**Kick-off: remote-controlled mine clearer**

Humanitarian demining teams and army engineers want to open lanes through mined farmland and tracks without anyone near the tool. We will build a remote-controlled tracked mine clearer with a flail and a tiller, about ten a year. It is a premium product: availability in the field comes before price, but ten a year must carry all tooling.

What it has to do:

- Clear a lane at least 2.2 m wide in one pass, with its own tracks always on cleared ground.
- Work at least 250 mm deep in hard ground.
- Keep working after anti-personnel mines. An anti-tank mine with 8 kg of explosive under the tool may damage only what a field crew can replace.
- Drive at 8 km/h between sites and climb 25 degree slopes.
- Stay below 70 kPa average ground pressure.
- Give full power at 40 °C, in dust and rain.

How it travels: on the customers' low-loaders, which allow 22 t, 8.0 m length, 3.3 m width and 2.5 m height above the deck.

Control and safety:

- Nobody aboard. The operator stands up to 1 km away and must see where the machine is going.
- A lost radio link or a stop button on the machine has to bring tracks and tools to a halt, and the tracks must then hold on a slope.
- 24 V electrics, to share batteries and chargers with the customers' trucks.

Upkeep: a field crew of two, with hand tools and a small crane, changes worn ground tools and rotor drive parts on site. Nobody may have to rely on the machine's own drives to hold up a raised tool while working under it.

Processes and suppliers are open. Please come back with a layout, the loads behind it, and an honest list of what still has to be tested.

The designer's answer:

**Loads set by the lane, the slope and the low-loader**

1. **Budget 19 t, of which 4.7 t is the tool head.** That leaves 3 t under the trailer's limit. On a 25 degree slope, with 10 % rolling resistance, the tracks must pull 186 kN x (0.423 + 0.091) = 96 kN.

2. **Tracks 600 wide.** About 2.63 m of each lies on the ground, so the pressure is 186 kN / (2 x 0.6 x 2.63 m) = 59 kPa. Shoes of 500 would give 71 kPa and miss the target.

**Two rotors ahead of the tracks**

3. **Flail and tiller share one head in front.** A tiller at the rear would balance better, but the tracks would then cross ground that only the flail has worked. In front, the head's centre is about 2.2 m ahead of the ground contact and tips with about 100 kNm. On level ground the 14 t carrier holds that if its centre lies 0.75 m or more behind that point, so engine and coolers go to the rear.

4. **The flail leads, because chains give way in a blast.** There are 44 chains, 55 apart, with hammers 90 wide, so their paths overlap. The flail's radius is 800. At 800 rpm a hammer of about 1.35 kg and its 1.85 kg chain pull with about 13 kN; the grade 80 chain breaks at 212 kN.

5. **The tiller follows with 60 chisels on a radius of 550.** They stand 41 apart and are 30 thick, which leaves 11 between cuts. Each sits in a welded pocket that takes the blows, while two bolts only hold it. Chisels and hammers clear each other by 67, enough for chains stretched by 25.

**Getting power across two moving joints**

6. **Oil rather than shafts.** A driveline would have to cross both the lift and the pitch hinge. Four closed-loop pumps of 165 cm³ serve two tracks and two rotors.

7. **Belts rather than motors on the rotor ends.** A tiller motor outside the head would make it 2 x (1270 + 375 + 12) = 3.31 m wide, over the limit, and stand in the blast. The motors lie in a closed gallery under the shield, and toothed belts run in side boxes only 158 wide inside. Each rotor is driven at both ends: one belt would need twice the 90 width, which the box can't hold.

| Axis | Needed | Available |
|---|---|---|
| Track, each | 96 kN x 0.325 m / 2 = 15.6 kNm | 22 kNm, 28 peak |
| Lift | head 120 + arms about 7 kNm | 195 kNm at the shortest lever |
| Pitch | 46 kN x 1.1 m = 51 kNm | 120 kNm |
| Flail | set by soil | 3.0 kNm at 800 rpm, 251 kW |
| Tiller | set by soil | 4.1 kNm at 350 rpm, 150 kW |

8. **A 570 kW diesel.** Both rotors at full load take 401 kW, or about 500 kW at 80 % efficiency; the fans add about 40. The tracks then get only enough to creep.

9. **Two-speed track motors.** At 83 rpm through 45:1, the full 140 cm³ would need 525 l/min and the pump gives 465. The small displacement gives 10 km/h.

**Lifting, floating and digging**

10. **Two box arms on 70 mm pins, with two 125/70 cylinders below.** At 180 bar they push 442 kN on a lever of 0.485 m with the arms level. Load-holding valves keep the head up, and float valves let it follow the ground. Two steel props, carried on the arms' cross tube, go over the lift rods and keep the arms from sinking during work underneath. That would still leave the head hanging on oil in the pitch cylinders, so two screw stands, about 1.2 m tall, come with the machine. Each puts a 70 bar through the foremost hole of a skid's web, 2.1 m ahead of the head's pins, and its foot, 600 wide, reaches in under the skid. Together they take 46 kN x 1.1 / 2.1 = 24 kN. Each is rated for the full 46, as skids are changed one side at a time, from beside the head.

11. **Skids and side boxes limit the depth.** Pushed down by the cylinders, one skid can meet about 100 kN. Its 20 mm web is held by three M20 bolts through welded sleeves.

**Keeping blast out and cooling air in**

12. **Wear plate of 450 HB for the hull's main outer plates, S355 for most of the structure.** The belly is 20, tub sides 15, rear plate 12, roof, flanks and curved shield 10. Three frames cross the tub behind the track frames' pads and take their roll into sides and belly. Ahead of each final drive, two ribs 30 thick brace its plate. Ribs of 15 would see about 290 MPa at their tips, and 355 / 290 = 1.2 is too little on a slope, where the tracks' brakes load them too. The plate shares the bending, so twice the thickness raises the section modulus there only from 96 to 125 cm³: 290 x 96 / 125 = 223 MPa. S355 this thick yields at 345, which leaves 1.5.

13. **Air enters through five roof grilles and leaves at the sides and rear.** Each grille has a wire screen above overlapping slats, so nothing falls straight through. Batteries and electrics get the cool air first. All three fans reverse to blow the cores clean.

**Hoses, looms and stopping**

14. **Rotor hoses run between the arms.** Their clamp stands half way between bulkhead and head, which leaves a bow on each side to absorb lift and pitch. The tightest bend is estimated at 230 radius, against 210 allowed. That is too close for an estimate: it must be worked out over the whole travel of lift and pitch. Oil crosses the bulkhead in welded unions and looms in grommets.

15. **Two stop relays in series.** The stop button or a lost link drops them; pumps go to neutral and the tracks' spring brakes close. Every coil has its own fused output and read-back. Two lamps with cameras look ahead from the nose, and a third camera looks back from the top of the rear plate.

**How it is made at ten a year**

- Hull, covers and boxes: flat plates, laser-cut and welded. Facets need no press tools.
- Pin brackets and lugs: 25 mm plate, bored first and welded on a mandrel through their holes, so the finished hull needs no boring.
- Rims and skid shoes: folded strips. Shield panels: rolled.
- Pins, stub shafts and seal sleeves: 42CrMo4, turned, hardened and ground.
- Hammers: drop-forged 16MnCr5. At 440 a year plus spares, they are the one shape that earns a die.
- Chisels: plasma-cut wear plate with milled shanks, as the pocket leaves only 0.5 a side.
- Bought: engine, splitter gearbox, pumps, motors, final drives, tracks, rollers, cylinders, coolers, belts, pulleys, bearings and electrics.

**Assembly and service**

1. Weld hull, track frames, arms, head, rotors and skids; balance the rotors, then paint.
2. Fit idlers, rollers and final drives to the track frames, bolt these to the tub, and wrap the tracks.
3. Lower tanks, coolers, batteries and controls through the open roof, then the joined power pack.
4. Pin on the lift cylinders and the arms.
5. Lay the rotors in the head; add shims, stubs, bearings and pulleys from the sides, then motors and belts.
6. Fit guards, skids and shield; pin on the head, add the pitch cylinders and connect the hoses.
7. Fit the exhaust; close hood, grilles and doors; fill, bleed and test every stop.

For a belt change, the tiller guard comes off and both motor pulleys lie open. Each motor slides back 12 in its slots, and a jack screw tightens the new belt.

**Check against the brief**

- Lane 2.2 m: met, 2.45 m. The tracks run about 100 inside each edge on a straight course. In a turn they swing out of the lane, so that part is missed: turns need ground that is already cleared.
- Depth 250 mm: met by geometry, in hard ground to be tested. The tiller reaches about 330 with the head 10 degrees nose-down, where the side boxes land. Held level, it just reaches 250, at the end of the pitch range.
- Mass 22 t: met, 19 t.
- Length 8.0 m, width 3.3 m, height 2.5 m: met, 7.23 m, 2.99 m over bolt heads, and 2.25 m with the head level.
- Ground pressure 70 kPa: met on average, 59 kPa.
- 8 km/h: met, 10 km/h. 25 degree slope: enough pull; stability nose-down to be worked out, then tested with braking and oil pick-up.
- Full power at 40 °C: missed. The charge-air cooler is estimated to give just the 125 kW it needs at 35 °C; above that, power must be cut. Dust and rain: not shown; air cleaner, screens and reversing fans to be tested in both.
- Mine blasts, 1 km radio range, stopping, and holding on a slope: to be tested.
- Seeing where it goes: missed. With the head up for driving, the shield stands in the front cameras' level view straight ahead. Only the view to the rear is free.
- 24 V: met, two 12 V batteries in series.
- Work under a raised tool: met by the sum. Each prop takes 127 kNm / 0.45 m / 2 = 141 kN, or 73 MPa in two S355 cheeks of 10 x 96, and stands rated for 46 kN each take the 24 kN at the head's front; to be load-tested.
- Field changes by two people: access is there, time to be tested.
- Price, and tooling carried by ten a year: not costed; the hammers' die and the welding jigs need quotes.

Weak spots still open:

- The skids and side boxes run outside the cut, on uncleared ground, so lanes must overlap. They also rule out greater depth on hard soil. The buyer must agree to the overlap, and the blast tests must include a mine under a skid.
- Exhaust pipes are small for this engine; about 20 kPa of back pressure is estimated. If the engine's maker allows less, pipes and silencer must grow.
- Fuel above the outlet lasts about 2.4 h at full power. I have to ask the buyer if a larger tank is needed.
- The rotor hoses' tightest bend, and stability nose-down on a 25 degree slope, still have to be worked out.

What I do next. The model below leaves out the stands in 1, which are loose equipment. It has neither the mast in 2 nor the larger core in 4 yet, and can't be released without 1 to 4, the buyer's yes to 5 and an answer to each weak spot:

1. Work under the head: load each prop with 141 kN, and each stand, in its skid's web, with the full 46 kN, before anyone works below.
2. Sight: work out a folding mast with a camera that sees over the raised shield, whose edge stands at about 2.5 m with the head level. Its height, hinge and lock are open, and folded it must stay within the low-loader's 2.5 m.
3. Ribs ahead of the final drives: work out the fatigue of the welds at their tips, which the 1.5 leaves out, and confirm the 223 MPa there with a strain test, also with the tracks' brakes holding on a slope.
4. Heat: work out a larger charge-air core and its fan for 40 °C; it takes room beside the engine. Work out the oil cooler for 40 °C too: its 165 kW against 146 is for 35 °C.
5. Turns: ask the buyer whether turning places may be cleared first, in straight overlapping lanes.

design.py (build123d, millimetres) builds the pieces and their assembly, and ends with product, the parts list, where each made piece names the folder of its shop programs. Its other words: bodies: what moves as one, the first standing still; joins: how the copies of a body hold; joints: a tree, each at 0 in the pose drawn; loops: pins that close a linkage; couples: gears, screws, belts and cables; rolls: how it runs on the floor; cables: drawn only; order: each copy with the way it comes from, and how far; show: about six seconds of the product at work; along: threaded on before the wire is fixed; digs: goes into the ground; yearly: how many are made in a year; spec: the ratings, loads, sizes and flows of such a product; drives: what moves each axis; tools: tool points with their payload. Part 1 of 6:

FILE: design.py
"""Remote-controlled tracked mine clearer with flail and tiller. x is its left, y its rear, z up."""
import math
from functools import cache

from build123d import *


# ---- Plates and bolts
ARMOUR = 10  # doors, covers and upper hull
BOX_T = 12  # tool boxes, rear plate, guards
WALL_T = 15  # tub, track frames, arms
HEAVY_T = 20  # belly, tool side plates, skid webs
LUG_T = 25  # whatever carries a pin
CLEAR = {3: 3.4, 4: 4.5, 6: 6.6, 8: 9, 10: 11, 12: 13.5, 16: 17.5, 20: 22}
PITCH = {3: 0.5, 4: 0.7, 6: 1, 8: 1.25, 10: 1.5, 12: 1.75, 16: 2, 20: 2.5}
HEX = {6: (10, 4), 8: (13, 5.3), 10: (16, 6.4), 12: (18, 7.5), 16: (24, 10), 20: (30, 12.5)}  # ISO 4017: across flats, height
WELD_PLAY = 0.4  # on the diameter, where a round piece is welded into a hole; what fits a hot-rolled tube is cut to that tube as measured
HINGE_D, HINGE_L, HINGE_PIN, HINGE_LIFT = 20, 100, 12, 54
CLIP_GROOVE, CLIP_T, CLIP_Z = 11.5, 1, 50.3  # DIN 471: a circlip on each pin keeps the lid from sliding off
RAIL_D, RAIL_SPAN, RAIL_RISE = 16, 620, 58
HANDLE_SPAN, HANDLE_RISE, ROD_BEND = 300, 42, 24

# ---- Hull
SIDE_X = 1100  # inside of the side plates
SKIN_X = SIDE_X + ARMOUR
TUB_X, BAY_X, RIDGE_X, OPENING_X = 470, 415, 570, 480
BELLY_Z, FENDER_Z, EAVE_Z = 330, 1000, 1905
FLOOR_Z, DECK_Z = BELLY_Z + HEAVY_T, FENDER_Z + ARMOUR
BELLY_Y, BULKHEAD_Y, NOTCH_Y, SEAM_Y, TAIL_Y = -1450, -880, -1500, -4, 2130
GLACIS_TOP = (-1760, 430)
NOSE_ANGLE = 21.4
NOSE_SLOPE, NOSE_CAMBER, ROOF_CAMBER = (math.tan(math.radians(a)) for a in (NOSE_ANGLE, 4.5, 8))
CHEEK_Y, CHEEK_LOW = -1945, 810
CHEEK_LEAN, CHEEK_SWEEP = (math.tan(math.radians(a)) for a in (18.5, 20.5))
ROOF_Z = EAVE_Z + ROOF_CAMBER * (SIDE_X - RIDGE_X)
RIDGE_Y = (ROOF_CAMBER - NOSE_CAMBER) * (SIDE_X - RIDGE_X) / NOSE_SLOPE
MUDGUARD = [(1895, FENDER_Z), (2103, 733)]
LIFTING_EYE = (2050, 1978)
TOW_X, TOW_Z, TOW_REACH, TOW_LAND = TUB_X + (WALL_T - LUG_T) / 2, 620, 165, 500  # each lug stands in line with a side of the tub
TUB_FRAME = [(385, 455, 40), (385, 650, 300), (430, FENDER_Z)]  # inner edge: behind each pair of pads, a frame across the tub takes the track frames' roll
REAR_TUB_FRAME, LIMBER = [(205, 410, 60), (380, 520, 60), (380, 600, 300), (430, FENDER_Z)], 25  # it dips under the sump; cut corners clear the seam and pass water
BILGE_HOLES = [(-430, FLOOR_Z + 14), (430, FLOOR_Z + 14)]  # rain leaves the tub through two one-way valves
BAY_DRAINS, BAY_DRAIN_D = [(-400, -1300), (400, -1300)], 40  # the lift bay is open to the weather, and drains through the belly
BELLY_HATCHES = [-130, 700]
BELLY_HATCH, HATCH_LAP, GASKET_T, GASKET_SQUEEZE = (500, 600), 50, 3, 0.6
DRAIN_THREAD, DRAIN_AT = 20, (0, 220)
BACK_BEAM = (160, 10)  # side, wall: behind the bulkhead and level with the fenders, it takes the arms' pull into the tub's sides
LARGE_UNION, SMALL_UNION = (55, 52, 22, 32), (35, 24, 14, 12)  # ISO 8434-1, 38 S and 16 S: body, thread, its length, bore; oil passes the bulkhead through them
UNION_REACH, CABLE_HOLE = 35, 24
ROTOR_UNIONS = [(x, 1050) for x in (-120, -40, 40, 120)]
PITCH_UNIONS, LEAK_UNION, LOOM_HOLE = [(120, 1140), (65, 1140)], (0, 1140), (170, 1140)
LIFT_UNIONS, LIFT_LEAD_HOLE = [(330, 760), (270, 760)], (300, 805)
LIFT_PORT, LIFT_BOW = (260, -112), 225  # on top of each lift barrel's valves: hoses and leads come down to them in a bow, which pays out as the arms sink
OUTLETS_Z, OUTLET_H = [828 + 69.5 * k for k in range(14)], 50  # the water cooler's air leaves at the rear
OPENING_Y = (-790, 1945)  # the power pack is lowered through it
HOOD_X, HOOD_Y, HOOD_Z = 560, (-850, 10, 170), 2045
HOOD_HINGE_X, HOOD_POST, POST_TUBE = 260, (518, 130), (25, 5)
FLASHING_T, FLASHING, FLASHING_AT, FLASHING_PITCH = 6, (30, 450), (587, -660), 195  # a bolted bar beside the hood leads water and soil past its foot
STRUT_X, STRUT_FOOT, STRUT_HEAD, STRUT_EYE, STRUT_TUBE = 385, (-688, 1432), (-298, 1842), 18, 310  # two gas struts lift the hood and hold it open at 55 degrees
NOSE_HATCH, NOSE_HATCH_Y, HATCH_HINGE_X = (780, 500), -1120, 250
FLUSH_HANDLE = (135, 90)
ROOF_HATCH, ROOF_HATCH_Y = (1080, 328), 1308
GRILLE, GRILLES_Y = (1080, 484), [414, 900, 1716]  # the cooling air comes in here, through a wire screen and a louvre
WING_GRILLE, WING_GRILLES, WING_OPENING = (1020, 484), [(-290, 600), (-290, 1622)], (456, 930)  # two more lie on the right wing of the roof
GRILLE_WINDOW, GRILLE_BAR, GRILLE_CHEEK = (430, 430, 10), 40, (450, 64, 6)
GRILLE_SLAT, GRILLE_SLATS, GRILLE_PITCH, GRILLE_ANGLE = (80, 910, 3), 8, 55, 45  # the slats overlap, so nothing falls straight through
SCREEN_T, SCREEN_CELLS = 2, 8
INTAKE, INTAKE_D, AERIAL = (150, ROOF_HATCH_Y), 180, (280, 2040)
LAMP_X, LAMP_Y, LAMP_W, LAMP_L, LAMP_T = 750, -290, 220, 390, 6
RAIL_X, NOSE_RAILS, ROOF_RAILS = 1065, [-1465, -530], [435, 1535]
PANEL = [(-1411, 1090), (-92, 1090), (-92, 1730), (-224, 1730), (-1375, 1300)]
PANEL_OPENING = [(-1360, 1135, 30), (-140, 1135, 30), (-140, 1675, 30), (-210, 1675, 30), (-1340, 1255, 30)]
PANEL_BOLTS, PANEL_HINGES = [(-1143, 1357), (-434, 1622)], [-1287, -768, -249]
BUFFERS = [(-1189, 1030), (-305, 1030)]
STAY_Y, STAY_Z, STAY_REACH = -240, (1740, 1600), 25  # a wire rope with a snap hook catches the unbolted panel at 13 degrees
LOUVRE = (5, 1050, 1022, 1903)  # front, rear, bottom, top
LOUVRE_BOLTS = [(32, 1060 + 200 * k) for k in range(5)]
LOUVRE_HINGES = [1230, 1450, 1678]
SLOT_Y, SLOT_L, SLOT_H = 532, 760, 40
SLOTS_Z = [1120 + 69.5 * k for k in range(11)]
SLAT_W, SLAT_T, SLAT_ANGLE = 50, 6, 40
DUCT, DUCT_Z, DUCT_LIP, FOAM_T, FOAM_SQUEEZE = 800, 1460, 25, 10, 3  # each side cooler is ducted to its louvre
DOOR = (1172, 2042, 1115, 1803)  # front, rear, bottom, top
DOOR_LAP, DOOR_HINGES = 28, [1228, 1676]
LATCH, LATCH_CUT, LATCH_THROW, LATCH_BITE = (1950, 1455), (96, 70), 22, 10
SILENCER_X, SILENCER_Y, SILENCER_L, SILENCER_D, SILENCER_SINK = 760, 1230, 620, 250, 4
HEAT_SHIELD_R, HEAT_SHIELD_T, HEAT_SHIELD_L, SILENCER_FLANGE = 140, 2, 680, 3
TAIL_PIPE, INLET_PIPE, PIPE_WALL = 114.3, 140, 4
TAIL_RISE, INLET_RISE = 61, 20  # above the roof
TAIL_RUN = (60, 230, 50, 60)  # straight, radius, angle, straight
INLET_RUN = (240, 280, 90, 70)
INLET_LEAN = 30  # under the roof it points inward, at the turbocharger
INLET_OPENING = [(0, -300, 78), (-45, -620, 78), (-45, -835, 78), (0, -835, 78)]  # from the silencer's middle
PIPE_FLASHING, PIPE_NOTCH = ((-22, -820), 250, 280, 15), [(-8, -600, 80), (-32, -730, 76)]  # closes that opening ahead of the pipe
PIPE_FLASHING_BOLTS = [(-122, -935), (78, -935)]

# ---- Undercarriage
TRACK_X, SHOE_W = 820, 600
TRACK_PITCH, TRACK_LINKS, TRACK_TEETH = 175.4, 51, 23
SHOE_T, GROUSER_H, LINK_BELOW, LINK_RAIL, TRACK_BUSH = 12, 45, 40, 48, 54
TRACK_R = TRACK_PITCH / 2 / math.sin(2 * math.pi / TRACK_TEETH)
PIN_Z = GROUSER_H + SHOE_T + LINK_BELOW
AXLE_Z, SPROCKET_Y, IDLER_Y = 480, 1700, -1760
ROLLER_MID, ROLLER_PITCH, ROLLER_R, CARRIER_R = -152, 323, 80, 70
ROLLERS_Y = [ROLLER_MID + ROLLER_PITCH * k for k in range(-4, 5)]
ROLLER_Z, CARRIER_Z = PIN_Z + LINK_RAIL + ROLLER_R, AXLE_Z + TRACK_R - LINK_RAIL - CARRIER_R
ROLLER_BOLT_X, ROLLER_SEAT = 152, 40
CARRIERS_Y, CARRIER_HALF = [-745, 560], 215
FRAME_HALF, FRAME_GAP = 255, 115  # from the track's middle to the frame's faces, and to its flanges
FRAME_Y, FRAME_TOP = (-2020, 1200), 570
FLANGE_Z, FLANGE_W, FLANGE_Y = ROLLER_Z + ROLLER_SEAT, 150, -1800
FRAME_LOW, ROLLER_ARCH = FLANGE_Z + LUG_T, 345
FRAME_HATCH, FRAME_HATCH_AT = (225, 185), (-742, 430)
FRAME_BOSSES = [(-1864, 480), (-1623, 495), (-1386, 505), (837, 515)]
FRAME_STEPS = [(-1320, 452), (895, 462)]
PADS_Y, PAD, PAD_Z = [-1400, -450, 1050], (260, 200), 465
PAD_T = TRACK_X - FRAME_HALF - TUB_X - WALL_T
GUARDS_Y, GUARD_L, GUARD_H, GUARD_FOOT = [ROLLERS_Y[2], ROLLERS_Y[5]], 760, 180, (120, 90)
GUARD_BOLT = (36, 175)
FRONT_GUARD, FRONT_GUSSET_Y = [(-1800, 0), (-1800, -100), (-1560, -160), (-1530, 0)], -1630
SPRING_WALL_Y, YOKE_L, YOKE_BOLT, SLIDE_H = -600, 350, 105, 90
DRIVE_X, DRIVE_PILOT, DRIVE_PCD, DRUM_D, DRUM_PCD = 705, 240, 290, 335, 380
SPROCKET_T, MOUNT_T, LINK_GAP = 50, 50, 60
MOUNT_TONGUE, RIB_L, RIB_T = 500, 270, 30  # the drive's plate runs on inside the frame, and a box of two ribs and a web braces it
DRIVE_BODY, DRIVE_HOLE, DRIVE_RING, DRIVE_RING_PCD, DRIVE_GASKET_T = 190, 200, 250, 226, 6

# ---- Lift: all of it
ARM_X, ARM_W, ARM_R, ARM_L = 300, 150, 110, 1460
PIVOT, LIFT_BASE = (-1100, 1080), (-1000, 520)
LIFT_ROD, PITCH_ROD, CROSS_TUBE_Y = (-850, -190), (-620, 200), -1150  # from the pivot
TIP = (PIVOT[0] - ARM_L, PIVOT[1])
FORK = 160  # between two brackets
BOSS_D, BOSS_L, BUSH_D, BUSH_L = 130, FORK - 2, 85, 60
PIN_BORE, PIN_D, PIN_HOLE, PIN_L = 70, 69.9, 70.3, 235
KEEPER, KEEPER_EDGE, KEEPER_BOLTS = (40, 104), 27, [(48, -35), (48, 35)]
CYLINDER_BORE, CYLINDER_ROD, CYLINDER_CLOSED, CYLINDER_STROKE = 125, 70, 790, 320
CROSS_TUBE = (160, 10)  # side, wall
TOOL_HOSES = [(-105, 0, 48), (-35, 0, 48), (35, 0, 48), (105, 0, 48), (0, 105, 32), (105, 105, 14)]  # x, tier and diameter: two rotor loops, leak oil and sensor loom
CLAMP_BAR, CLAMP_AT, CLAMP_TILT = (2 * ARM_X - ARM_W - 2 * LUG_T, 60), (-760, -35), 20  # a bar between the arms' lugs carries the hose clamp, half way from bulkhead to coupling block
HOSE_LIFT = 35  # of the lower tier, over the clamp bar
HOSE_SAG = 150  # ahead of the bulkhead the pitch hoses hang in a bow, which pays out as the arms sink
HOSE_BOW, HOSE_LEAD = 480, 130  # the tool hoses' first corners behind the clamp and ahead of it
HOSE_ARCH, HOSE_BEND = (600, 80), 7  # they arch over the cross beam: the crown, behind and above their ports, and their bends in diameters
PROP_L, PROP_H, PROP_GAP = 400, 96, 76  # for work under the head, a channel is laid over each lift rod, from barrel to eye; it holds the arms 8 degrees up
PROP_BACK, PROP_START, PROP_BOLTS = 300, -180, [(-100, 0), (100, 0)]  # the two are carried on the cross tube
ROD_EYE_D = 128

# ---- Tool head: places are (rearward, up) from the lower centre of the tiller's cover
HEAD = (-3380, 822)
FLAIL = (-1258, 543)
TILLER = (40, -25)  # its chisels clear the hammers by 67: chains are changed at 5 % stretch, which is 25
INNER_X = 1250
CAVITY_X, CAVITY_W = INNER_X + HEAVY_T, 158
OUTER_X = CAVITY_X + CAVITY_W
GUARD_X = OUTER_X + BOX_T + HEAVY_T
SKID_BOLTS = [(-1487, 472), (-675, 122), (-377, 19)]
TIE_BOLT, HEAD_EYE = (469, 440), (-530, 859)
BOX_REAR = [(121, -261), (358, -149), (429, -35)]
BOX_BELLY = [(-1515, 484, 20), (-1480, 375), (-779, 206), (-700, 75, 45), (-625, 95, 30), (-593, 153), (-420, 112), (-430, -10, 40), (-262, -108), (-138, -212)]
RIM_T, RIM_BEND = 8, 20
UPPER_RIM = [(-1445, 386), (-1445, 595), (-1362, 731), (198, 814), (348, 670), (400, 101)]
LOWER_RIM = [(400, 100), (412, -31), (348, -141), (118, -251), (-130, -202), (-245, -100), (-290, 108), (-1436, 383)]
TILLER_GUARD = [(-370, 745, 60), (-315, 809, 40), (206, 824, 60), (292, 777, 80), (361, 676), (383, 490), (520, 490, 48), (520, 392, 48), (388, 385), (391, 330), *BOX_REAR[::-1], (-218, -194), (-445, 10, 45), (-346, 105), (-268, 508)]
FLAIL_COVER = [(*FLAIL, 192), (-590, 610, 150)]
FLAIL_OPENING = [(*FLAIL, 162), (-590, 610, 112)]
FLAIL_COVER_BOLTS = [(-1246, 720), (-921, 729), (-593, 742), (-458, 620), (-1433, 515)]
TILLER_COVER = [(0, 0, 230), (-10, 608, 160)]
TILLER_OPENING = [(0, 0, 192), (-10, 608, 122)]
TILLER_COVER_BOLTS = [(-10, 749), (128, 636), (172, 344), (203, 58), (10, -211)]
SPACER_W = 26
SCRAPER, SCRAPER_BOLT = [(335, 75, 25), (300, -80, 40), (350, -128), (637, -231), (664, -104), (420, -35), (395, 75, 25)], (365, 41)
SHOE, SHOE_BEND, SHOE_WIDTH = [(-1452, 632), (-1538, 486), (-1468, 166), (-1190, 31), (-660, -110), (-240, -178)], 50, 188
SKID_X = CAVITY_X + CAVITY_W / 2
SKID_HOLE, SKID_HOLES = 88, [(-1285 + 190 * k, 203 - 58 * k) for k in range(5)]  # the foremost takes the bar of a stand, for work under the head
SLEEVE_D, SLEEVE_WALL, COLLAR_T = 45, 10, 10
LARGE_WASHER = (60, 19, 4)  # ISO 7093, M20: diameter, wall, thickness
SKID_SHIM = (37, 8, 3)  # diameter, wall, and the play that lets a skid slide in
GALLERY_U, GALLERY_V = (-330, 362), (570, 818)  # houses the four motors
GALLERY_HATCH, GALLERY_HATCH_AT, GALLERY_HANDLES = (660, 540), (915, 85), [(-150, 0), (150, 0)]
BEAM, BEAM_AT = (220, 12), (560, 495)
APRON_U, APRON_LOW = 635, -100
PITCH_BASE = (740, 738)
SHIELD_R, SHIELD_CENTRE, SHIELD_ARC, SHIELD_W, SHIELD_CORNER = 985, (-1130, 490), (20.2, 70.2), 854, 90
RIB_BOLTS = [(-25, 866), (-140, 866)]
RIB_X = SHIELD_W / 2

# ---- Rotors
TUBE_D, TUBE_WALL, TUBE_HALF = 250, 20, 1240
LABYRINTH = 2.5  # the tube's ends run over the bearing housings with this gap, and keep soil and wire from the seals
WEIGHT_X, WEIGHT_R, WEIGHT_ARC = 1207, 180, 80  # each balance weight gives 0.33 kg m, and a pair from nought to 0.5
DISC_X, DISC_T, STUB_PCD = 1186, 40, 155
STUB_SHIM_T = 5  # 0 to 10 at each end, picked once head and rotor are welded and measured, so that the floating bearing stands in mid-seat
SPIGOT_D, SEAL_D, JOURNAL_D, WHEEL_SEAT_D = 100, 115, 100, 90
BEARING_X, BEARING_D, BEARING_W = 1252, 180, 46  # spherical roller bearing 22220
FLOAT = 3  # each way in its seat: rings fill it on the left, and the right bearing follows the rotor's length
SEAL_OD, SEAL_W = 140, 12  # DIN 3760
HOUSING_PILOT, HOUSING_D, HOUSING_PCD, HOUSING_T, CAP_T = 215, 290, 250, 35, 12
GREASE_Z, GREASE_DUCT, HOUSING_TURNS = 8, 6, (0, 90)  # each nipple points along its belt, and feeds the bearing's groove
BELT_X, ROTOR_HUB, MOTOR_HUB = 1378, (1322, 1412), (1330, 1400)
BELT_P, BELT_W, BELT_LAND, BELT_BACK, BELT_TOOTH = 14, 90, 1.4, 2.8, (3.2, 4.2)  # ISO 13050 14M; from the pitch line: land, back, and a tooth's centre and radius
MOTOR_TEETH, FLAIL_TEETH, TILLER_TEETH, FLAIL_BELT, TILLER_BELT = 32, 67, 80, 3136, 2240
BELT_ANGLES = (6.5, 82)  # from each rotor to its motor
SLACKEN, TIGHTEN, SLIDE_TURNS = 12, 4, (0, 90)  # each motor slides in slots, and a jack screw pushes it until its belt is tight
JACK_LUG, JACK_GAP, JACK_Z, JACK_L = (44, 32), 20, 14, 60
MOTOR_FACE, MOTOR_NOSE, MOTOR_BOLTS, MOTOR_SHAFT, MOTOR_FLANGE = (180, 180, 30), 110, 130, 45, 22  # the overhung-load adaptor's
ROTOR_BUSH, MOTOR_BUSH = 127, 85.7  # taper bushes 3535 and 2525, which carry the torque by friction
ROTOR_KEY, MOTOR_KEY = (25, 14, 9, 80), (14, 9, 5.5, 63)  # DIN 6885: width, height, depth in the shaft, length
FLAILS, FLAIL_PITCH, FLAIL_R, FLAIL_STEP = 44, 55, 800, 45
LEANING = FLAIL_STEP / 2  # at rest, the two uppermost rows stand this far from the top
ANCHOR_R, FLAIL_LUG_R, FLAIL_LUG_T, FLAIL_LUG_GAP = 200, 42, 10, 16
LINK_D, LINK_P, LINK_W, END_LINK_P, LINKS = 13, 45, 44, 100, 11
HAMMER_D, HAMMER_L, HAMMER_SLOT, HAMMER_GAP = 90, 90, 43, LINK_D + 0.5
HAMMER_PIN, HAMMER_PIN_L, HAMMER_PIN_Z = 16, 40, 70  # the hardened chain is pinned in the slot, and never welded
SEGMENTS, SEGMENT_PITCH, SEGMENT_STEP, SEGMENT_T = 60, 41, 18, 25  # one chisel on each, so that the cuts lie 11 apart
TILLER_R, CHISEL_L, CHISEL_W, CHISEL_T = 550, 320, 100, 30
CHISEL_BOLTS = [(262, 12), (320, -12)]  # staggered: a chisel fits one way only
POCKET_END, POCKET_WALL, POCKET_PLAY = 338, 25, 0.5  # the pocket takes the blows, and the bolts only hold the chisel in it
CHISEL_EDGE, CHISEL_LAND, CHISEL_BEVEL = [(522, -45), (548, 45)], 8, 40

CRANK = (150, 820)  # flywheel face
ENGINE_FEET, GEARBOX_FOOT, ENGINE_FOOT_X, ENGINE_FOOT_Z, MOUNT_H = [100, 1250], -195, 410, -70, 60
BELL_PCD, GEARBOX_L, PUMP_AT, PUMP_L, PUMP_PILOT, PUMP_BOLT = 530.2, 270, (200, 190), 360, 152.4, 114.3  # SAE 1 housing, SAE D pads
GEAR_PUMP_L, GEAR_PUMP_PILOT, GEAR_PUMP_BOLT = 200, 101.6, 73  # SAE B
TANK_X, TANK_W, TANK_T, TANK_FLOOR_T = 792, 585, 4, 6
TANK = [(-1520, 0), (-1520, 250), (-805, 530), (-30, 530), (-30, 0)]
TANK_LIP, TANK_BOLTS, CLEATS_X = 55, [(x, 2) for x in (-240, -80, 80, 240)], (-200, 200)  # the floor's front lip slides under two cleats, and its rear lip is bolted
CLEAT_PLAY = 1.2  # over the lip: room for the plate's scatter and four painted faces
FUEL_PORTS, OIL_RETURN, OIL_LEAK, OIL_SUCTION, TANK_DRAIN = [(-620, 60), (-300, 470)], (-230, 95), (-340, 285), (-570, 80), (-740, 25)
TANK_FILLER, TANK_SENDER, CLEAN_OUT, BAFFLES_Y = (-237, -200), (-200, -330), (-615, 265), (-800, -420)  # only the clean-out cover is reached through the side panel
NECK_RUN = (40, 60, 50, 100)  # straight, radius, angle, straight: each filler neck leans in, and ends under the hood
FAN, FAN_D, REAR_FAN_Z, REAR_FAN_D = (SLOT_Y, 1420), 680, 1280, 800  # D: the shrouds' openings
FAN_HUB_D, FAN_BLADES, FAN_CHORD, FAN_TWIST, FAN_Z = 300, 12, 130, (44, 24), 58  # twist: a blade's angle at root and tip
RING_T, RING_L, TIP_GAP = 3, 85, 5  # the blades' tips run in a ring
PLENUM, COOLER_FRAME = 140, 40
COOLER, CORE_X, SIDE_CORES = 780, 1050, (100, 160)  # the cores' outer faces, and their depths: charge air, oil
COOLERS_X = [CORE_X - core - PLENUM for core in SIDE_CORES]
WATER_COOLER, WATER_CORE, WATER_DUCT, HEADER = (900, 1080), 140, 45, (480, 70)
WATER_DEEP = PLENUM + WATER_CORE + WATER_DUCT
SHROUD_T, SHROUD_BOLT, REAR_SHROUD_BOLT = 6, 370, 430
WATER_BOLTS = [(s * REAR_SHROUD_BOLT, z) for s in (-1, 1) for z in (-450, -150, 150, 450)]
COOLER_BOLTS = [(x, FAN[0] + s * 420) for x in (850, 1010) for s in (-1, 1)]
FAN_PAD, REAR_FAN_PAD, FAN_EAR_T = (82.55, 53.2, 11.1, 10), (GEAR_PUMP_PILOT, GEAR_PUMP_BOLT, 14.3, 12), 18  # SAE J744 A and B: pilot, half the bolts' span, plain hole, bolt
VALVES_Z, VALVES_H, VALVE_BOLT = 1350, 200, 170
BATTERY, BATTERY_X, BATTERIES_Y = (513, 223, 223), 806, [1194, 1422]
CLAMP_BOLTS = [(BATTERY_X, 1045), (BATTERY_X, 1572)]
CONTROL, CONTROL_AT, CONTROL_WALL, CONTROL_FEET = (260, 200, 70), (900, 1760), 4, (220, 236)
BOARD, BOARD_HOLES, BOARD_Z = (200, 140, 1.6), (188, 128), 12
PLUGS = [(-89, 54), (-88, 36), (-88, 14), (-88, -14), (-88, -36), (-84, -54), (-88, 0)]  # pin 1 of J1 to J7
INLET_PEGS = [(-5.2, -6), (10.9, -6)]  # of J1, a Mega-Fit header, from its pin 1
RADIO_AT, FUSES_AT, SMALL_FEET = (610, 1760), (850, 2030), 190
CLEANER_AT, CLEANER_FEET, CLEANER_Z = (-740, 1665), (400, 300), 370  # its lid faces the right rear door
FILTER_AT, FILTER_BOLT = (-290, 1470), 78
STOP_AT, STOP_BOLT = (800, 1500), 55
CAMERA_AT = (470, 1880)  # the rear camera has the stop box's bolt pattern
EARTH_AT, EARTH_Z = (515, 1020), 22  # the hull's earth boss, and the height of its lugs


# ---- Sketching

def polar(r, degrees, centre=(0, 0)):
    return centre[0] + r * math.cos(math.radians(degrees)), centre[1] + r * math.sin(math.radians(degrees))


def circle_of(count, diameter, centre=(0, 0), start=0):
    return [polar(diameter / 2, start + 360 * k / count, centre) for k in range(count)]


def grid(width, height, centre=(0, 0), across=2, along=2):
    return [(centre[0] + width * (i / (across - 1) - 0.5), centre[1] + height * (j / (along - 1) - 0.5)) for i in range(across) for j in range(along)]


def outline(corners, mode=Mode.ADD):
    """A polygon in the open sketch; a third number rounds that corner."""
    face = Face(Wire.make_polygon([c[:2] for c in corners]))
    for x, y, radius in (c for c in corners if len(c) > 2):
        face = face.fillet_2d(radius, [face.vertices().sort_by_distance((x, y))[0]])
    add(face, mode=mode)


def tangents(circles):
    """The straight runs between circles (x, y, r) that are passed anticlockwise: start, end, and the angle of the outward normal."""
    runs = []
    for (x0, y0, r0), (x1, y1, r1) in zip(circles, circles[1:] + circles[:1]):
        normal = math.degrees(math.atan2(y1 - y0, x1 - x0) + math.asin((r0 - r1) / math.hypot(x1 - x0, y1 - y0))) - 90
        runs.append((polar(r0, normal, (x0, y0)), polar(r1, normal, (x1, y1)), normal))
    return runs


def wraps(circles):
    """Degrees that the outline turns on each circle."""
    normals = [normal for *_, normal in tangents(circles)]
    return [(after - before) % 360 for before, after in zip(normals[-1:] + normals, normals)]


def around(circles, mode=Mode.ADD):
    """The outline that is drawn tight round circles (x, y, r); r = 0 is a corner."""
    runs, edges = tangents(circles), []
    for (x, y, r), wrap, (_, arrive, before), (leave, end, _) in zip(circles, wraps(circles), runs[-1:] + runs, runs):
        if r:
            edges.append(Edge.make_three_point_arc(arrive, polar(r, before + wrap / 2, (x, y)), leave))
        edges.append(Edge.make_line(leave, end))
    add(Face(Wire(edges)), mode=mode)


def holes(places, diameter):
    with Locations(*places):
        Circle(diameter / 2, mode=Mode.SUBTRACT)


def window(centre, width, height, radius, mode=Mode.SUBTRACT):
    with Locations(centre):
        RectangleRounded(width, height, radius, mode=mode)


def turns(points):
    """Degrees to the left at each inner point of a polyline."""
    ways = [math.degrees(math.atan2(b[1] - a[1], b[0] - a[0])) for a, b in zip(points, points[1:])]
    return [(b - a + 180) % 360 - 180 for a, b in zip(ways, ways[1:])]


def beside(points, distance):
    """The polyline that runs so far to the right."""
    ways = [(Vector(b) - Vector(a)).normalized() for a, b in zip(points, points[1:])]
    normals = [Vector(w.Y, -w.X) for w in ways[:1] + ways + ways[-1:]]
    return [tuple(Vector(p) + (m + n) * (distance / (1 + m.dot(n))))[:2] for p, m, n in zip(points, normals, normals[1:])]


def folded(points, thickness, radii):
    """The section of a bent strip whose metal lies to the right of the polyline."""
    far, left = beside(points, thickness), [t > 0 for t in turns(points)]
    near_side = [(*p, r + thickness * (not l)) for p, l, r in zip(points[1:], left, radii)]
    far_side = [(*p, r + thickness * l) for p, l, r in zip(far[1:], left, radii)]
    outline([points[0], *near_side, points[-1], far[-1], *far_side[::-1], far[0]])


def teeth(count, radius, seat, tip, flank):
    """A sprocket's outline, with a gap on +x."""
    Circle(radius + tip)
    reach = tip + 2
    half = seat / math.cos(math.radians(flank)) + reach * math.tan(math.radians(flank))
    with PolarLocations(radius, count):
        around([(0, 0, seat), (reach, -half, 0), (reach, half, 0)], Mode.SUBTRACT)


def block(x0, x1, y0, y1, z0, z1, mode=Mode.ADD):
    with Locations(((x0 + x1) / 2, (y0 + y1) / 2, (z0 + z1) / 2)):
        Box(abs(x1 - x0), abs(y1 - y0), abs(z1 - z0), mode=mode)


def rounds(starts, way, diameter, length, mode=Mode.ADD):
    with Locations(*[Plane(p, z_dir=way) for p in starts]):
        Cylinder(diameter / 2, length, align=(Align.CENTER, Align.CENTER, Align.MIN), mode=mode)


def bores(starts, way, diameter, depth):
    rounds(starts, way, diameter, depth, Mode.SUBTRACT)


def level(points, z):
    return [(x, y, z) for x, y in points]


def both_ends(half):
    """A turned profile from its upper half."""
    return half + [(r, -z) for r, z in half[::-1]]


UP, DOWN, OUT, IN, REAR, FRONT = (0, 0, 1), (0, 0, -1), (1, 0, 0), (-1, 0, 0), (0, 1, 0), (0, -1, 0)


# ---- The hull's facets, by their inner faces

def nose(x, y):
    return x, y, EAVE_Z + NOSE_SLOPE * y + NOSE_CAMBER * (SIDE_X - max(abs(x), RIDGE_X))


def roof(x, y):
    return x, y, EAVE_Z + ROOF_CAMBER * (SIDE_X - max(abs(x), RIDGE_X))


def cheek(x, z):
    return x, CHEEK_Y + CHEEK_LEAN * (z - FENDER_Z) - CHEEK_SWEEP * (SIDE_X - abs(x)), z


def brow(x):
    """Where cheek and nose meet."""
    return nose(x, cheek(x, nose(x, 0)[2])[1] / (1 - CHEEK_LEAN * NOSE_SLOPE))


def eave(x):
    """Where nose and roof meet."""
    return nose(x, RIDGE_Y * (SIDE_X - max(abs(x), RIDGE_X)) / (SIDE_X - RIDGE_X))


def facet(origin, normal, along):
    return Plane(origin, Vector(along).cross(Vector(normal)), normal)


def on(plane, *points):
    return [tuple(plane.to_local_coords(Vector(p)))[:2] for p in points]


NOSE = facet(nose(0, 0), (0, -NOSE_SLOPE, 1), (0, 1, NOSE_SLOPE))
NOSE_WING = facet(nose(SIDE_X, 0), (NOSE_CAMBER, -NOSE_SLOPE, 1), (0, 1, NOSE_SLOPE))
ROOF_WING = facet(roof(SIDE_X, 0), (ROOF_CAMBER, 0, 1), REAR)
CHEEK = facet(cheek(SIDE_X, FENDER_Z), (CHEEK_SWEEP, -1, CHEEK_LEAN), (0, CHEEK_LEAN, 1))
NOSE_SKIN = ARMOUR * math.hypot(1, NOSE_SLOPE)  # the nose plate's thickness, measured upright
HOOD_FOOT = (HOOD_Y[0], nose(0, HOOD_Y[0])[2] + NOSE_SKIN)
HOOD_KNEE = (HOOD_Y[1], HOOD_Z)
LAMP, = on(NOSE_WING, nose(LAMP_X, LAMP_Y))
LAMP_SEAT = (LAMP[0], LAMP[1] + 75)
SILENCER, = on(ROOF_WING, roof(SILENCER_X, SILENCER_Y))
SILENCER_BOLTS = grid(2 * HEAT_SHIELD_R + 56, SILENCER_L - 120)
NOSE_HATCH_AT, = on(NOSE, nose(0, NOSE_HATCH_Y))
FLASHING_SEAT, = on(NOSE_WING, nose(*FLASHING_AT))
FLASHING_BOLTS = [(0, k * FLASHING_PITCH) for k in (-1, 0, 1)]


def hatch_bolts(size, centre=(0, 0), along=3):
    return grid(size[0] - HATCH_LAP, size[1] - HATCH_LAP, centre, along=along)


def hatch_seat(size, centre, along=3, thread=10):
    """The opening and the tapped holes under a hatch."""
    window(centre, size[0] - 2 * HATCH_LAP, size[1] - 2 * HATCH_LAP, 40)
    holes(hatch_bolts(size, centre, along), thread)


def pin_seat(centre, degrees):
    """A pin's hole, and the tapped holes of its keeper."""
    holes([centre], PIN_HOLE)
    with Locations(Location(centre, degrees)):
        holes(KEEPER_BOLTS, 12)


def drive_bolts():
    return circle_of(16, DRIVE_PCD, start=11.25)


def ring_bolts(centre=(0, 0)):
    return circle_of(6, DRIVE_RING_PCD, centre)


def both_sides(points):
    return points + [(-x, z) for x, z in points]


def large_unions():
    return ROTOR_UNIONS + [LEAK_UNION]


def small_unions():
    return both_sides(PITCH_UNIONS + LIFT_UNIONS)


def lead_holes():
    return both_sides([LIFT_LEAD_HOLE]) + [LOOM_HOLE]


def pad_bolts(centre=(0, 0)):
    return grid(PAD[0] - 80, PAD[1] - 70, centre)


# ---- Chains and belts

def chain_pins(wheels, pitch, links):
    """The pins of a closed chain round wheels (x, y, r); its longest run takes up the slack."""
    runs, parts = tangents(wheels), []
    for (start, end, normal), (_, _, after), (x, y, r) in zip(runs, runs[1:] + runs, wheels[1:] + wheels):
        parts.append([math.dist(start, end) / pitch, lambda f, a=start, b=end: (a[0] + (b[0] - a[0]) * f, a[1] + (b[1] - a[1]) * f)])
        if r:
            wrap = (after - normal) % 360
            parts.append([wrap / math.degrees(2 * math.asin(pitch / 2 / r)), lambda f, r=r, a=normal, w=wrap, c=(x, y): polar(r, a + w * f, c)])
    max(parts, key=lambda part: part[0])[0] += links - sum(length for length, _ in parts)
    pins, done = [], 0
    for length, place in parts:
        while len(pins) < min(done + length, links):
            pins.append(place((len(pins) - done) / length))
        done += length
    return pins


def heading(a, b):
    return math.degrees(math.atan2(b[1] - a[1], b[0] - a[0]))


def link_places(pins):
    return [Location(((a[0] + b[0]) / 2, (a[1] + b[1]) / 2), heading(a, b)) for a, b in zip(pins, pins[1:] + pins)]


def phase(wheel, pins):
    """The angle of a pin that sits in this wheel."""
    return heading(wheel, min(pins, key=lambda pin: math.dist(pin, wheel)))


TRACK_PINS = chain_pins([(ROLLER_MID - 7.5 * TRACK_PITCH, PIN_Z, 0), (ROLLER_MID + 7.5 * TRACK_PITCH, PIN_Z, 0), (SPROCKET_Y, AXLE_Z, TRACK_R), (IDLER_Y, AXLE_Z, TRACK_R)], TRACK_PITCH, TRACK_LINKS)


def pitch_radius(count):
    return count * BELT_P / 2 / math.pi


def belt_length(wheels):
    return sum(math.dist(start, end) + math.radians(wrap) * r for (*_, r), wrap, (start, end, _) in zip(wheels, wraps(wheels), tangents(wheels)))


def tightened(rotor, count, degrees, length):
    """A rotor's pulley, and its motor's, which is pushed away until a belt of this length is tight."""
    def wheels(distance):
        return [(*rotor, pitch_radius(count)), (*polar(distance, degrees, rotor), pitch_radius(MOTOR_TEETH))]
    low, high = length / 4, length / 2
    while high - low > 0.001:
        distance = (low + high) / 2
        low, high = (distance, high) if belt_length(wheels(distance)) < length else (low, distance)
    return wheels(low)


def belt_teeth(wheels):
    """The centres of a belt's teeth."""
    centres, ahead = [], BELT_P / 2
    for (x, y, r), wrap, (start, end, normal) in zip(wheels, wraps(wheels), tangents(wheels)):
        arc, straight = math.radians(wrap) * r, math.dist(start, end)
        while ahead < arc + straight:
            angle = normal + math.degrees(min(ahead - arc, 0) / r)
            centres.append(polar(max(ahead - arc, 0), normal + 90, polar(r - BELT_TOOTH[0], angle, (x, y))))
            ahead += BELT_P
        ahead -= arc + straight
    return centres


FLAIL_WHEELS = tightened(FLAIL, FLAIL_TEETH, BELT_ANGLES[0], FLAIL_BELT)
TILLER_WHEELS = tightened(TILLER, TILLER_TEETH, BELT_ANGLES[1], TILLER_BELT)
FLAIL_MOTOR, TILLER_MOTOR = FLAIL_WHEELS[1][:2], TILLER_WHEELS[1][:2]
HOUSINGS = [Location(axis, turn) for axis, turn in zip((FLAIL, TILLER), HOUSING_TURNS)]
SLIDES = [Location(axis, turn) for axis, turn in zip((FLAIL_MOTOR, TILLER_MOTOR), SLIDE_TURNS)]
DRIVE_OPENING = [TILLER_OPENING[0], (*TILLER, 188), (TILLER_MOTOR[0] + 50, TILLER_MOTOR[1] + 50, 45), (-170, FLAIL_MOTOR[1], 86)]  # behind the tiller guard: both motors' pulleys, bolts and jack screws lie open in it


def flail_angle(k):
    """Two helices, half a turn apart, that start at the middle: degrees from the top toward the front. The first six flails change helix, which cancels the couple of the rest."""
    return (LEANING + 180 * (k % 2 + (k < 6)) + FLAIL_STEP * (int(abs(k - (FLAILS - 1) / 2)) // 2) + 180) % 360 - 180


def flail_joints(angle):
    """The joints of a chain at rest, from its bolt: it hangs plumb, or lies over the tube first."""
    if angle < 0:
        return [(-u, v) for u, v in flail_joints(-angle)]
    anchor, lie = polar(ANCHOR_R, 90 + angle), TUBE_D / 2 + LINK_W / 2 + 3
    steps = [END_LINK_P - 15] + [LINK_P + LINK_D if k % 2 else LINK_P - LINK_D - 1 for k in range(1, LINKS)]
    if angle == LEANING:
        meets = 90 + angle + math.degrees(math.acos(lie / ANCHOR_R))
        way = [anchor] + [polar(lie, meets + (180 - meets) * k / 60) for k in range(61)] + [(-lie, -FLAIL_R)]
    else:
        way = [anchor, (anchor[0], anchor[1] - FLAIL_R)]
    path, joints, run = Wire.make_polygon(way, close=False), [(0, 0)], 0
    for step in steps:
        run += step
        toward = path.position_at(run, PositionMode.LENGTH)
        joints.append(polar(step, heading(joints[-1], (toward.X - anchor[0], toward.Y - anchor[1])), joints[-1]))
    return joints


# ---- Hull

def make_belly_plate():
    with BuildPart() as plate:
        with BuildSketch():
            outline([(-TUB_X, BELLY_Y), (TUB_X, BELLY_Y), (TUB_X, TAIL_Y), (-TUB_X, TAIL_Y)])
            for y in BELLY_HATCHES:
                hatch_seat(BELLY_HATCH, (0, y), thread=12)
            holes(BAY_DRAINS, BAY_DRAIN_D)
        extrude(amount=HEAVY_T)
    return plate.part


def strip(length, width, thickness):
    """A plain plate from x = 0, centred on y."""
    with BuildPart() as plate:
        with BuildSketch():
            Rectangle(length, width, align=(Align.MIN, Align.CENTER))
        extrude(amount=thickness)
    return plate.part


def make_glacis():
    return strip(math.dist((BELLY_Y, FLOOR_Z), GLACIS_TOP), 2 * TUB_X, HEAVY_T)


def make_tub_side():
    with BuildPart() as plate:
        with BuildSketch():
            outline([(BELLY_Y - 10, BELLY_Z - 8), (TAIL_Y, BELLY_Z - 8), (TAIL_Y, FENDER_Z), (-1850, FENDER_Z), (-1850, 520), (GLACIS_TOP[0] - 20, GLACIS_TOP[1] - 25)])
            holes([p for y in PADS_Y for p in pad_bolts((y, PAD_Z))], CLEAR[20])
            holes([(SPROCKET_Y, AXLE_Z)], DRIVE_HOLE)
            holes(ring_bolts((SPROCKET_Y, AXLE_Z)), 8)
        extrude(amount=WALL_T)
    return plate.part


def tub_frame(inner_edge):
    half = [(TUB_X - LIMBER, FLOOR_Z), (TUB_X, FLOOR_Z + LIMBER), (TUB_X, FENDER_Z), *inner_edge[::-1]]
    with BuildPart() as plate:
        with BuildSketch():
            outline(half + [(-x, *rest) for x, *rest in half[::-1]])
        extrude(amount=HEAVY_T)
    return plate.part


def make_tub_frame():
    return tub_frame(TUB_FRAME)


def make_rear_tub_frame():
    return tub_frame(REAR_TUB_FRAME)


def make_bulkhead():
    top = nose(0, BULKHEAD_Y)[2]
    with BuildPart() as plate:
        with BuildSketch():
            half = [(TUB_X, FLOOR_Z), (TUB_X, FENDER_Z), (BAY_X, FENDER_Z), (BAY_X, top)]
            outline(half + [(-x, z) for x, z in half[::-1]])
            holes(large_unions(), LARGE_UNION[0] + WELD_PLAY)
            holes(small_unions(), SMALL_UNION[0] + WELD_PLAY)
            holes(lead_holes(), CABLE_HOLE)
            holes(grid(2 * VALVE_BOLT, 90, (0, VALVES_Z)) + circle_of(2, 2 * FILTER_BOLT, FILTER_AT), 12)
        extrude(amount=WALL_T)
    return plate.part


def make_rear_plate():
    with BuildPart() as plate:
        with BuildSketch():
            half = [(TOW_LAND, BELLY_Z - 8), (TOW_LAND, MUDGUARD[1][1]), (SIDE_X, MUDGUARD[1][1]), (SIDE_X, EAVE_Z), (RIDGE_X, ROOF_Z)]
            outline(half + [(-x, z) for x, z in half[::-1]])
            for z in OUTLETS_Z:
                window((0, z), SLOT_L, OUTLET_H, 5)
            holes([(x, REAR_FAN_Z + z) for x, z in WATER_BOLTS], CLEAR[12])
            holes([(x, z + s * STOP_BOLT) for x, z in (STOP_AT, CAMERA_AT) for s in (-1, 1)], 8)
            holes([STOP_AT, CAMERA_AT] + BILGE_HOLES, CABLE_HOLE)
        extrude(amount=BOX_T)
    return plate.part


def make_tow_lug():
    with BuildPart() as lug:
        with BuildSketch():
            around([(0, -130, 0), (TOW_REACH - 65, 0, 65), (0, 130, 0)])
            holes([(TOW_REACH - 65, 0)], 55)
        extrude(amount=LUG_T)
    return lug.part


def make_front_fender():
    inner, wall_end = BAY_X + ARMOUR, BULKHEAD_Y + WALL_T
    with BuildPart() as plate:
        with BuildSketch():
            outline([cheek(inner, DECK_Z)[:2], cheek(SIDE_X, DECK_Z)[:2], (SIDE_X, 100), (TUB_X, 100), (TUB_X, wall_end), (inner, wall_end)])
            holes([(TANK_X + x, y) for x, y in TANK_BOLTS], 10)
        extrude(amount=ARMOUR)
    return plate.part


def rear_fender(*patterns):
    with BuildPart() as plate:
        with BuildSketch():
            outline([(TUB_X, 100), (SIDE_X, 100), (SIDE_X, TAIL_Y), (TUB_X, TAIL_Y)])
            holes(COOLER_BOLTS, 10)
            for places, thread in patterns:
                holes(places, thread)
        extrude(amount=ARMOUR)
    return plate.part


def small_feet(centre=(0, 0)):
    return [(centre[0], centre[1] - SMALL_FEET / 2), (centre[0], centre[1] + SMALL_FEET / 2)]


def fuse_feet():
    return [(FUSES_AT[0] - SMALL_FEET / 2, FUSES_AT[1]), (FUSES_AT[0] + SMALL_FEET / 2, FUSES_AT[1])]


def make_left_fender():
    return rear_fender((CLAMP_BOLTS, 10), (grid(*CONTROL_FEET, CONTROL_AT) + small_feet(RADIO_AT) + fuse_feet(), 8))


def make_right_fender():
    return rear_fender((grid(*CLEANER_FEET, (-CLEANER_AT[0], CLEANER_AT[1])), 10))


def make_mudguard():
    return strip(math.dist(*MUDGUARD) - 8, SIDE_X - TUB_X - WALL_T, ARMOUR)


def make_bay_wall():
    x, end = BAY_X + ARMOUR, BULKHEAD_Y + WALL_T
    with BuildPart() as plate:
        with BuildSketch():
            outline([cheek(x, FENDER_Z)[1:], (end, FENDER_Z), nose(x, end)[1:], brow(x)[1:]])
        extrude(amount=ARMOUR)
    return plate.part


def make_front_side():
    _, y, z = brow(SIDE_X)
    with BuildPart() as plate:
        with BuildSketch():
            outline([(CHEEK_Y, FENDER_Z), (SEAM_Y, FENDER_Z), (SEAM_Y, nose(SIDE_X, SEAM_Y)[2] + NOSE_SKIN), (y + 5, nose(SIDE_X, y + 5)[2] + NOSE_SKIN), (y, z)])
            outline(PANEL_OPENING, Mode.SUBTRACT)
            holes(PANEL_BOLTS, 10)
            holes(BUFFERS, 8)
        extrude(amount=ARMOUR)
    return plate.part


def middle(edges):
    return (edges[0] + edges[1]) / 2, (edges[2] + edges[3]) / 2

def make_rear_side():
    top, end, low = EAVE_Z + ARMOUR, TAIL_Y + 20, MUDGUARD[1][1]
    with BuildPart() as plate:
        with BuildSketch():
            outline([(SEAM_Y, FENDER_Z), *MUDGUARD, (end, low), (end, top - 30), (LIFTING_EYE[0] + 45, 2075, 55), (1810, top, 200), (SEAM_Y, top)])
            holes([LIFTING_EYE], 62)
            window((SLOT_Y, DUCT_Z), DUCT, DUCT, 10)
            window(middle(DOOR), DOOR[1] - DOOR[0] - 2 * DOOR_LAP, DOOR[3] - DOOR[2] - 2 * DOOR_LAP, 20)
            holes(LOUVRE_BOLTS, 10)
        extrude(amount=ARMOUR)
    return plate.part


def make_cheek():
    with BuildPart() as plate:
        with BuildSketch():
            outline(on(CHEEK, cheek(BAY_X, CHEEK_LOW), cheek(SIDE_X, FENDER_Z), brow(SIDE_X), brow(RIDGE_X), brow(BAY_X)))
        extrude(amount=ARMOUR)
    return plate.part


def make_nose_wing():
    edge = SIDE_X - 0.8  # its upper edge leans out to the side plate
    with BuildPart() as plate:
        with BuildSketch():
            outline(on(NOSE_WING, brow(RIDGE_X), brow(edge), eave(edge), eave(RIDGE_X)))
            holes([(LAMP_SEAT[0] + s * 55, LAMP_SEAT[1]) for s in (-1, 1)], CLEAR[8])
            holes([LAMP_SEAT], CABLE_HOLE)
            with Locations(FLASHING_SEAT):
                holes(FLASHING_BOLTS, 10)
        extrude(amount=ARMOUR)
    return plate.part


def make_nose_plate():
    with BuildPart() as plate:
        with BuildSketch():
            half = on(NOSE, nose(BAY_X, NOTCH_Y), brow(BAY_X), brow(RIDGE_X), eave(RIDGE_X), eave(OPENING_X), nose(OPENING_X, OPENING_Y[0]))
            outline(half + [(-x, y) for x, y in half[::-1]])
            hatch_seat(NOSE_HATCH, NOSE_HATCH_AT, 2)
        extrude(amount=ARMOUR)
    return plate.part


def roof_wing(exhaust):
    edge, end = SIDE_X - 1.45, TAIL_Y + BOX_T  # its upper edge leans out to the side plate
    with BuildPart() as plate:
        with BuildSketch():
            outline(on(ROOF_WING, eave(RIDGE_X), eave(edge), roof(edge, end), roof(RIDGE_X, end)))
            if exhaust:
                window(SILENCER, SILENCER_D + 16, SILENCER_L + 16, 15)
                with Locations(SILENCER):
                    around(INLET_OPENING, Mode.SUBTRACT)
                    holes(SILENCER_BOLTS + PIPE_FLASHING_BOLTS, 10)
            else:
                for centre in WING_GRILLES:
                    window(centre, *WING_OPENING, 10)
                    holes(hatch_bolts(WING_GRILLE[::-1], centre, 2), 10)
        extrude(amount=ARMOUR)
    return plate.part


def make_left_roof_wing():
    return roof_wing(True)


def make_right_roof_wing():
    return roof_wing(False)


def make_roof_plate():
    with BuildPart() as plate:
        with BuildSketch():
            half = [(OPENING_X, OPENING_Y[1], 10), (OPENING_X, RIDGE_Y), (RIDGE_X, RIDGE_Y), (RIDGE_X, TAIL_Y + BOX_T)]
            outline(half + [(-x, *rest) for x, *rest in half[::-1]])
            holes([bolt for y in GRILLES_Y for bolt in hatch_bolts(GRILLE, (0, y), 2)], 10)
            holes(hatch_bolts(ROOF_HATCH, (0, ROOF_HATCH_Y), 2) + [HOOD_POST, (-HOOD_POST[0], HOOD_POST[1]), AERIAL], 10)
        extrude(amount=ARMOUR)
    return plate.part


def make_pivot_bracket():
    with BuildPart() as plate:
        with BuildSketch():
            around([(-1200, FLOOR_Z, 0), (BULKHEAD_Y, FLOOR_Z, 0), (BULKHEAD_Y, 1240, 0), (*PIVOT, 105)])
            pin_seat(PIVOT, -90)
            pin_seat(LIFT_BASE, 90)
        extrude(amount=LUG_T)
    return plate.part


def square_tube(size, length):
    side, wall = size
    with BuildPart() as tube:
        with BuildSketch():
            RectangleRounded(side, side, 2 * wall)
            RectangleRounded(side - 2 * wall, side - 2 * wall, wall, mode=Mode.SUBTRACT)
        extrude(amount=length / 2, both=True)
    return tube.part


def make_back_beam():
    return square_tube(BACK_BEAM, 2 * TUB_X)


def make_engine_bed():
    with BuildPart() as bed:
        with BuildSketch():
            reach = TUB_X - ENGINE_FOOT_X
            outline([(reach, -110), (reach, 110), (10 - reach, 65, 30), (10 - reach, -65, 30)])
            holes([(0, 0)], 16)
        extrude(amount=LUG_T)
    return bed.part


def make_lamp_cheek():
    """The roof on it stands level."""
    with BuildPart() as plate:
        with BuildSketch():
            tip = polar(LAMP_L * math.cos(math.radians(NOSE_ANGLE)), 180 - NOSE_ANGLE, (LAMP_L, 0))
            outline([(0, 0), (LAMP_L - 20, 0), polar(21.5, 180 - NOSE_ANGLE, (LAMP_L, 0)), tip])
        extrude(amount=LAMP_T)
    return plate.part


def make_lamp_roof():
    return strip(LAMP_L - 5, LAMP_W + 12, LAMP_T)


def bow(span, rise):
    with BuildPart() as rod:
        with BuildLine(Plane.XZ):
            FilletPolyline((-span / 2, 0), (-span / 2, rise), (span / 2, rise), (span / 2, 0), radius=ROD_BEND)
        with BuildSketch():
            with Locations((-span / 2, 0)):
                Circle(RAIL_D / 2)
        sweep()
    return rod.part


def make_handrail():
    return bow(RAIL_SPAN, RAIL_RISE)


def make_handle():
    return bow(HANDLE_SPAN, HANDLE_RISE)


# ---- Hatches and doors

def hatch(size, thickness, along=3, opening=None, more=(), thread=10):
    with BuildPart() as plate:
        with BuildSketch():
            RectangleRounded(*size, 15)
            holes(hatch_bolts(size, along=along), CLEAR[thread])
            if opening:
                window(*opening)
            for places, diameter in more:
                holes(places, diameter)
        extrude(amount=thickness)
    return plate.part


def make_belly_hatch():
    return hatch(BELLY_HATCH, ARMOUR, more=[([DRAIN_AT], DRAIN_THREAD)], thread=12)


def make_belly_gasket():
    return hatch(BELLY_HATCH, GASKET_T, opening=((0, 0), *[side - 2 * HATCH_LAP for side in BELLY_HATCH], 40), thread=12)


def make_nose_hatch():
    return hatch(NOSE_HATCH, ARMOUR, 2, (FLUSH_HANDLE, *LATCH_CUT, 5), [(latch_bolts(FLUSH_HANDLE), 6)])


def make_roof_hatch():
    intake = (INTAKE[0], 0)
    return hatch(ROOF_HATCH, ARMOUR, 2, more=[([intake], INTAKE_D), (circle_of(3, 250, intake), 8)])


GRILLE_WINDOWS = [(s * (GRILLE_WINDOW[0] + GRILLE_BAR) / 2, 0) for s in (-1, 1)]


def grille(size):
    with BuildPart() as plate:
        with BuildSketch():
            RectangleRounded(*size, 15)
            holes(hatch_bolts(size, along=2), CLEAR[10])
            for centre in GRILLE_WINDOWS:
                window(centre, *GRILLE_WINDOW)
        extrude(amount=ARMOUR)
    return plate.part


def make_roof_grille():
    return grille(GRILLE)


def make_wing_grille():
    return grille(WING_GRILLE)


def make_grille_cheek():
    return strip(*GRILLE_CHEEK)


def make_grille_slat():
    return strip(*GRILLE_SLAT)


def screen(size):  # its woven mesh of 4 mm is drawn coarse
    cell = GRILLE_WINDOW[0] / SCREEN_CELLS
    with BuildPart() as panel:
        with BuildSketch():
            RectangleRounded(*size, 15)
            holes(hatch_bolts(size, along=2), CLEAR[10])
            window((0, 0), RAIL_D + 4, HANDLE_SPAN + RAIL_D + 4, 5)
            with Locations(*GRILLE_WINDOWS), GridLocations(cell, cell, SCREEN_CELLS, SCREEN_CELLS):
                Rectangle(cell - 3, cell - 3, mode=Mode.SUBTRACT)
        extrude(amount=SCREEN_T)
    return panel.part


def make_hood_plate():
    return strip(math.dist(HOOD_FOOT, HOOD_KNEE), 2 * HOOD_X, ARMOUR)


def make_hood_crown():
    with BuildPart() as plate:
        with BuildSketch():
            outline([(-HOOD_X, HOOD_Y[1]), (HOOD_X, HOOD_Y[1]), (HOOD_X, HOOD_Y[2]), (-HOOD_X, HOOD_Y[2])])
            holes([HOOD_POST, (-HOOD_POST[0], HOOD_POST[1])], CLEAR[10])
        extrude(amount=ARMOUR)
    return plate.part


def make_hood_cheek():
    start, top = HOOD_Y[0] + 160, ROOF_Z + ARMOUR
    knee = (top - NOSE_SKIN - nose(0, 0)[2]) / NOSE_SLOPE
    rise = (HOOD_KNEE[1] - HOOD_FOOT[1]) / (HOOD_KNEE[0] - HOOD_FOOT[0])
    with BuildPart() as plate:
        with BuildSketch():
            outline([(start, nose(0, start)[2] + NOSE_SKIN), (knee, top), (HOOD_Y[2], top), (HOOD_Y[2], HOOD_Z), HOOD_KNEE, (start, HOOD_FOOT[1] + rise * (start - HOOD_Y[0]))])
        extrude(amount=ARMOUR)
    return plate.part


def make_hood_lip():
    """It shuts the hood's rear end."""
    return strip(HOOD_Z - ROOF_Z - ARMOUR, 2 * (HOOD_X - ARMOUR), ARMOUR)


def make_hood_flashing():
    with BuildPart() as bar:
        with BuildSketch():
            RectangleRounded(*FLASHING, 8)
            holes(FLASHING_BOLTS, CLEAR[10])
        extrude(amount=FLASHING_T)
    return bar.part


def sleeve(diameter, wall, length):
    with BuildPart() as tube:
        with BuildSketch():
            Circle(diameter / 2)
            Circle(diameter / 2 - wall, mode=Mode.SUBTRACT)
        extrude(amount=length)
    return tube.part


def make_hood_post():
    return sleeve(*POST_TUBE, HOOD_Z - ROOF_Z - ARMOUR)


def strut_lug(*corners):
    with BuildPart() as lug:
        with BuildSketch():
            around([(0, 0, STRUT_EYE), *[(*corner, 0) for corner in corners]])
            holes([(0, 0)], 8)
        extrude(amount=WALL_T)
    return lug.part
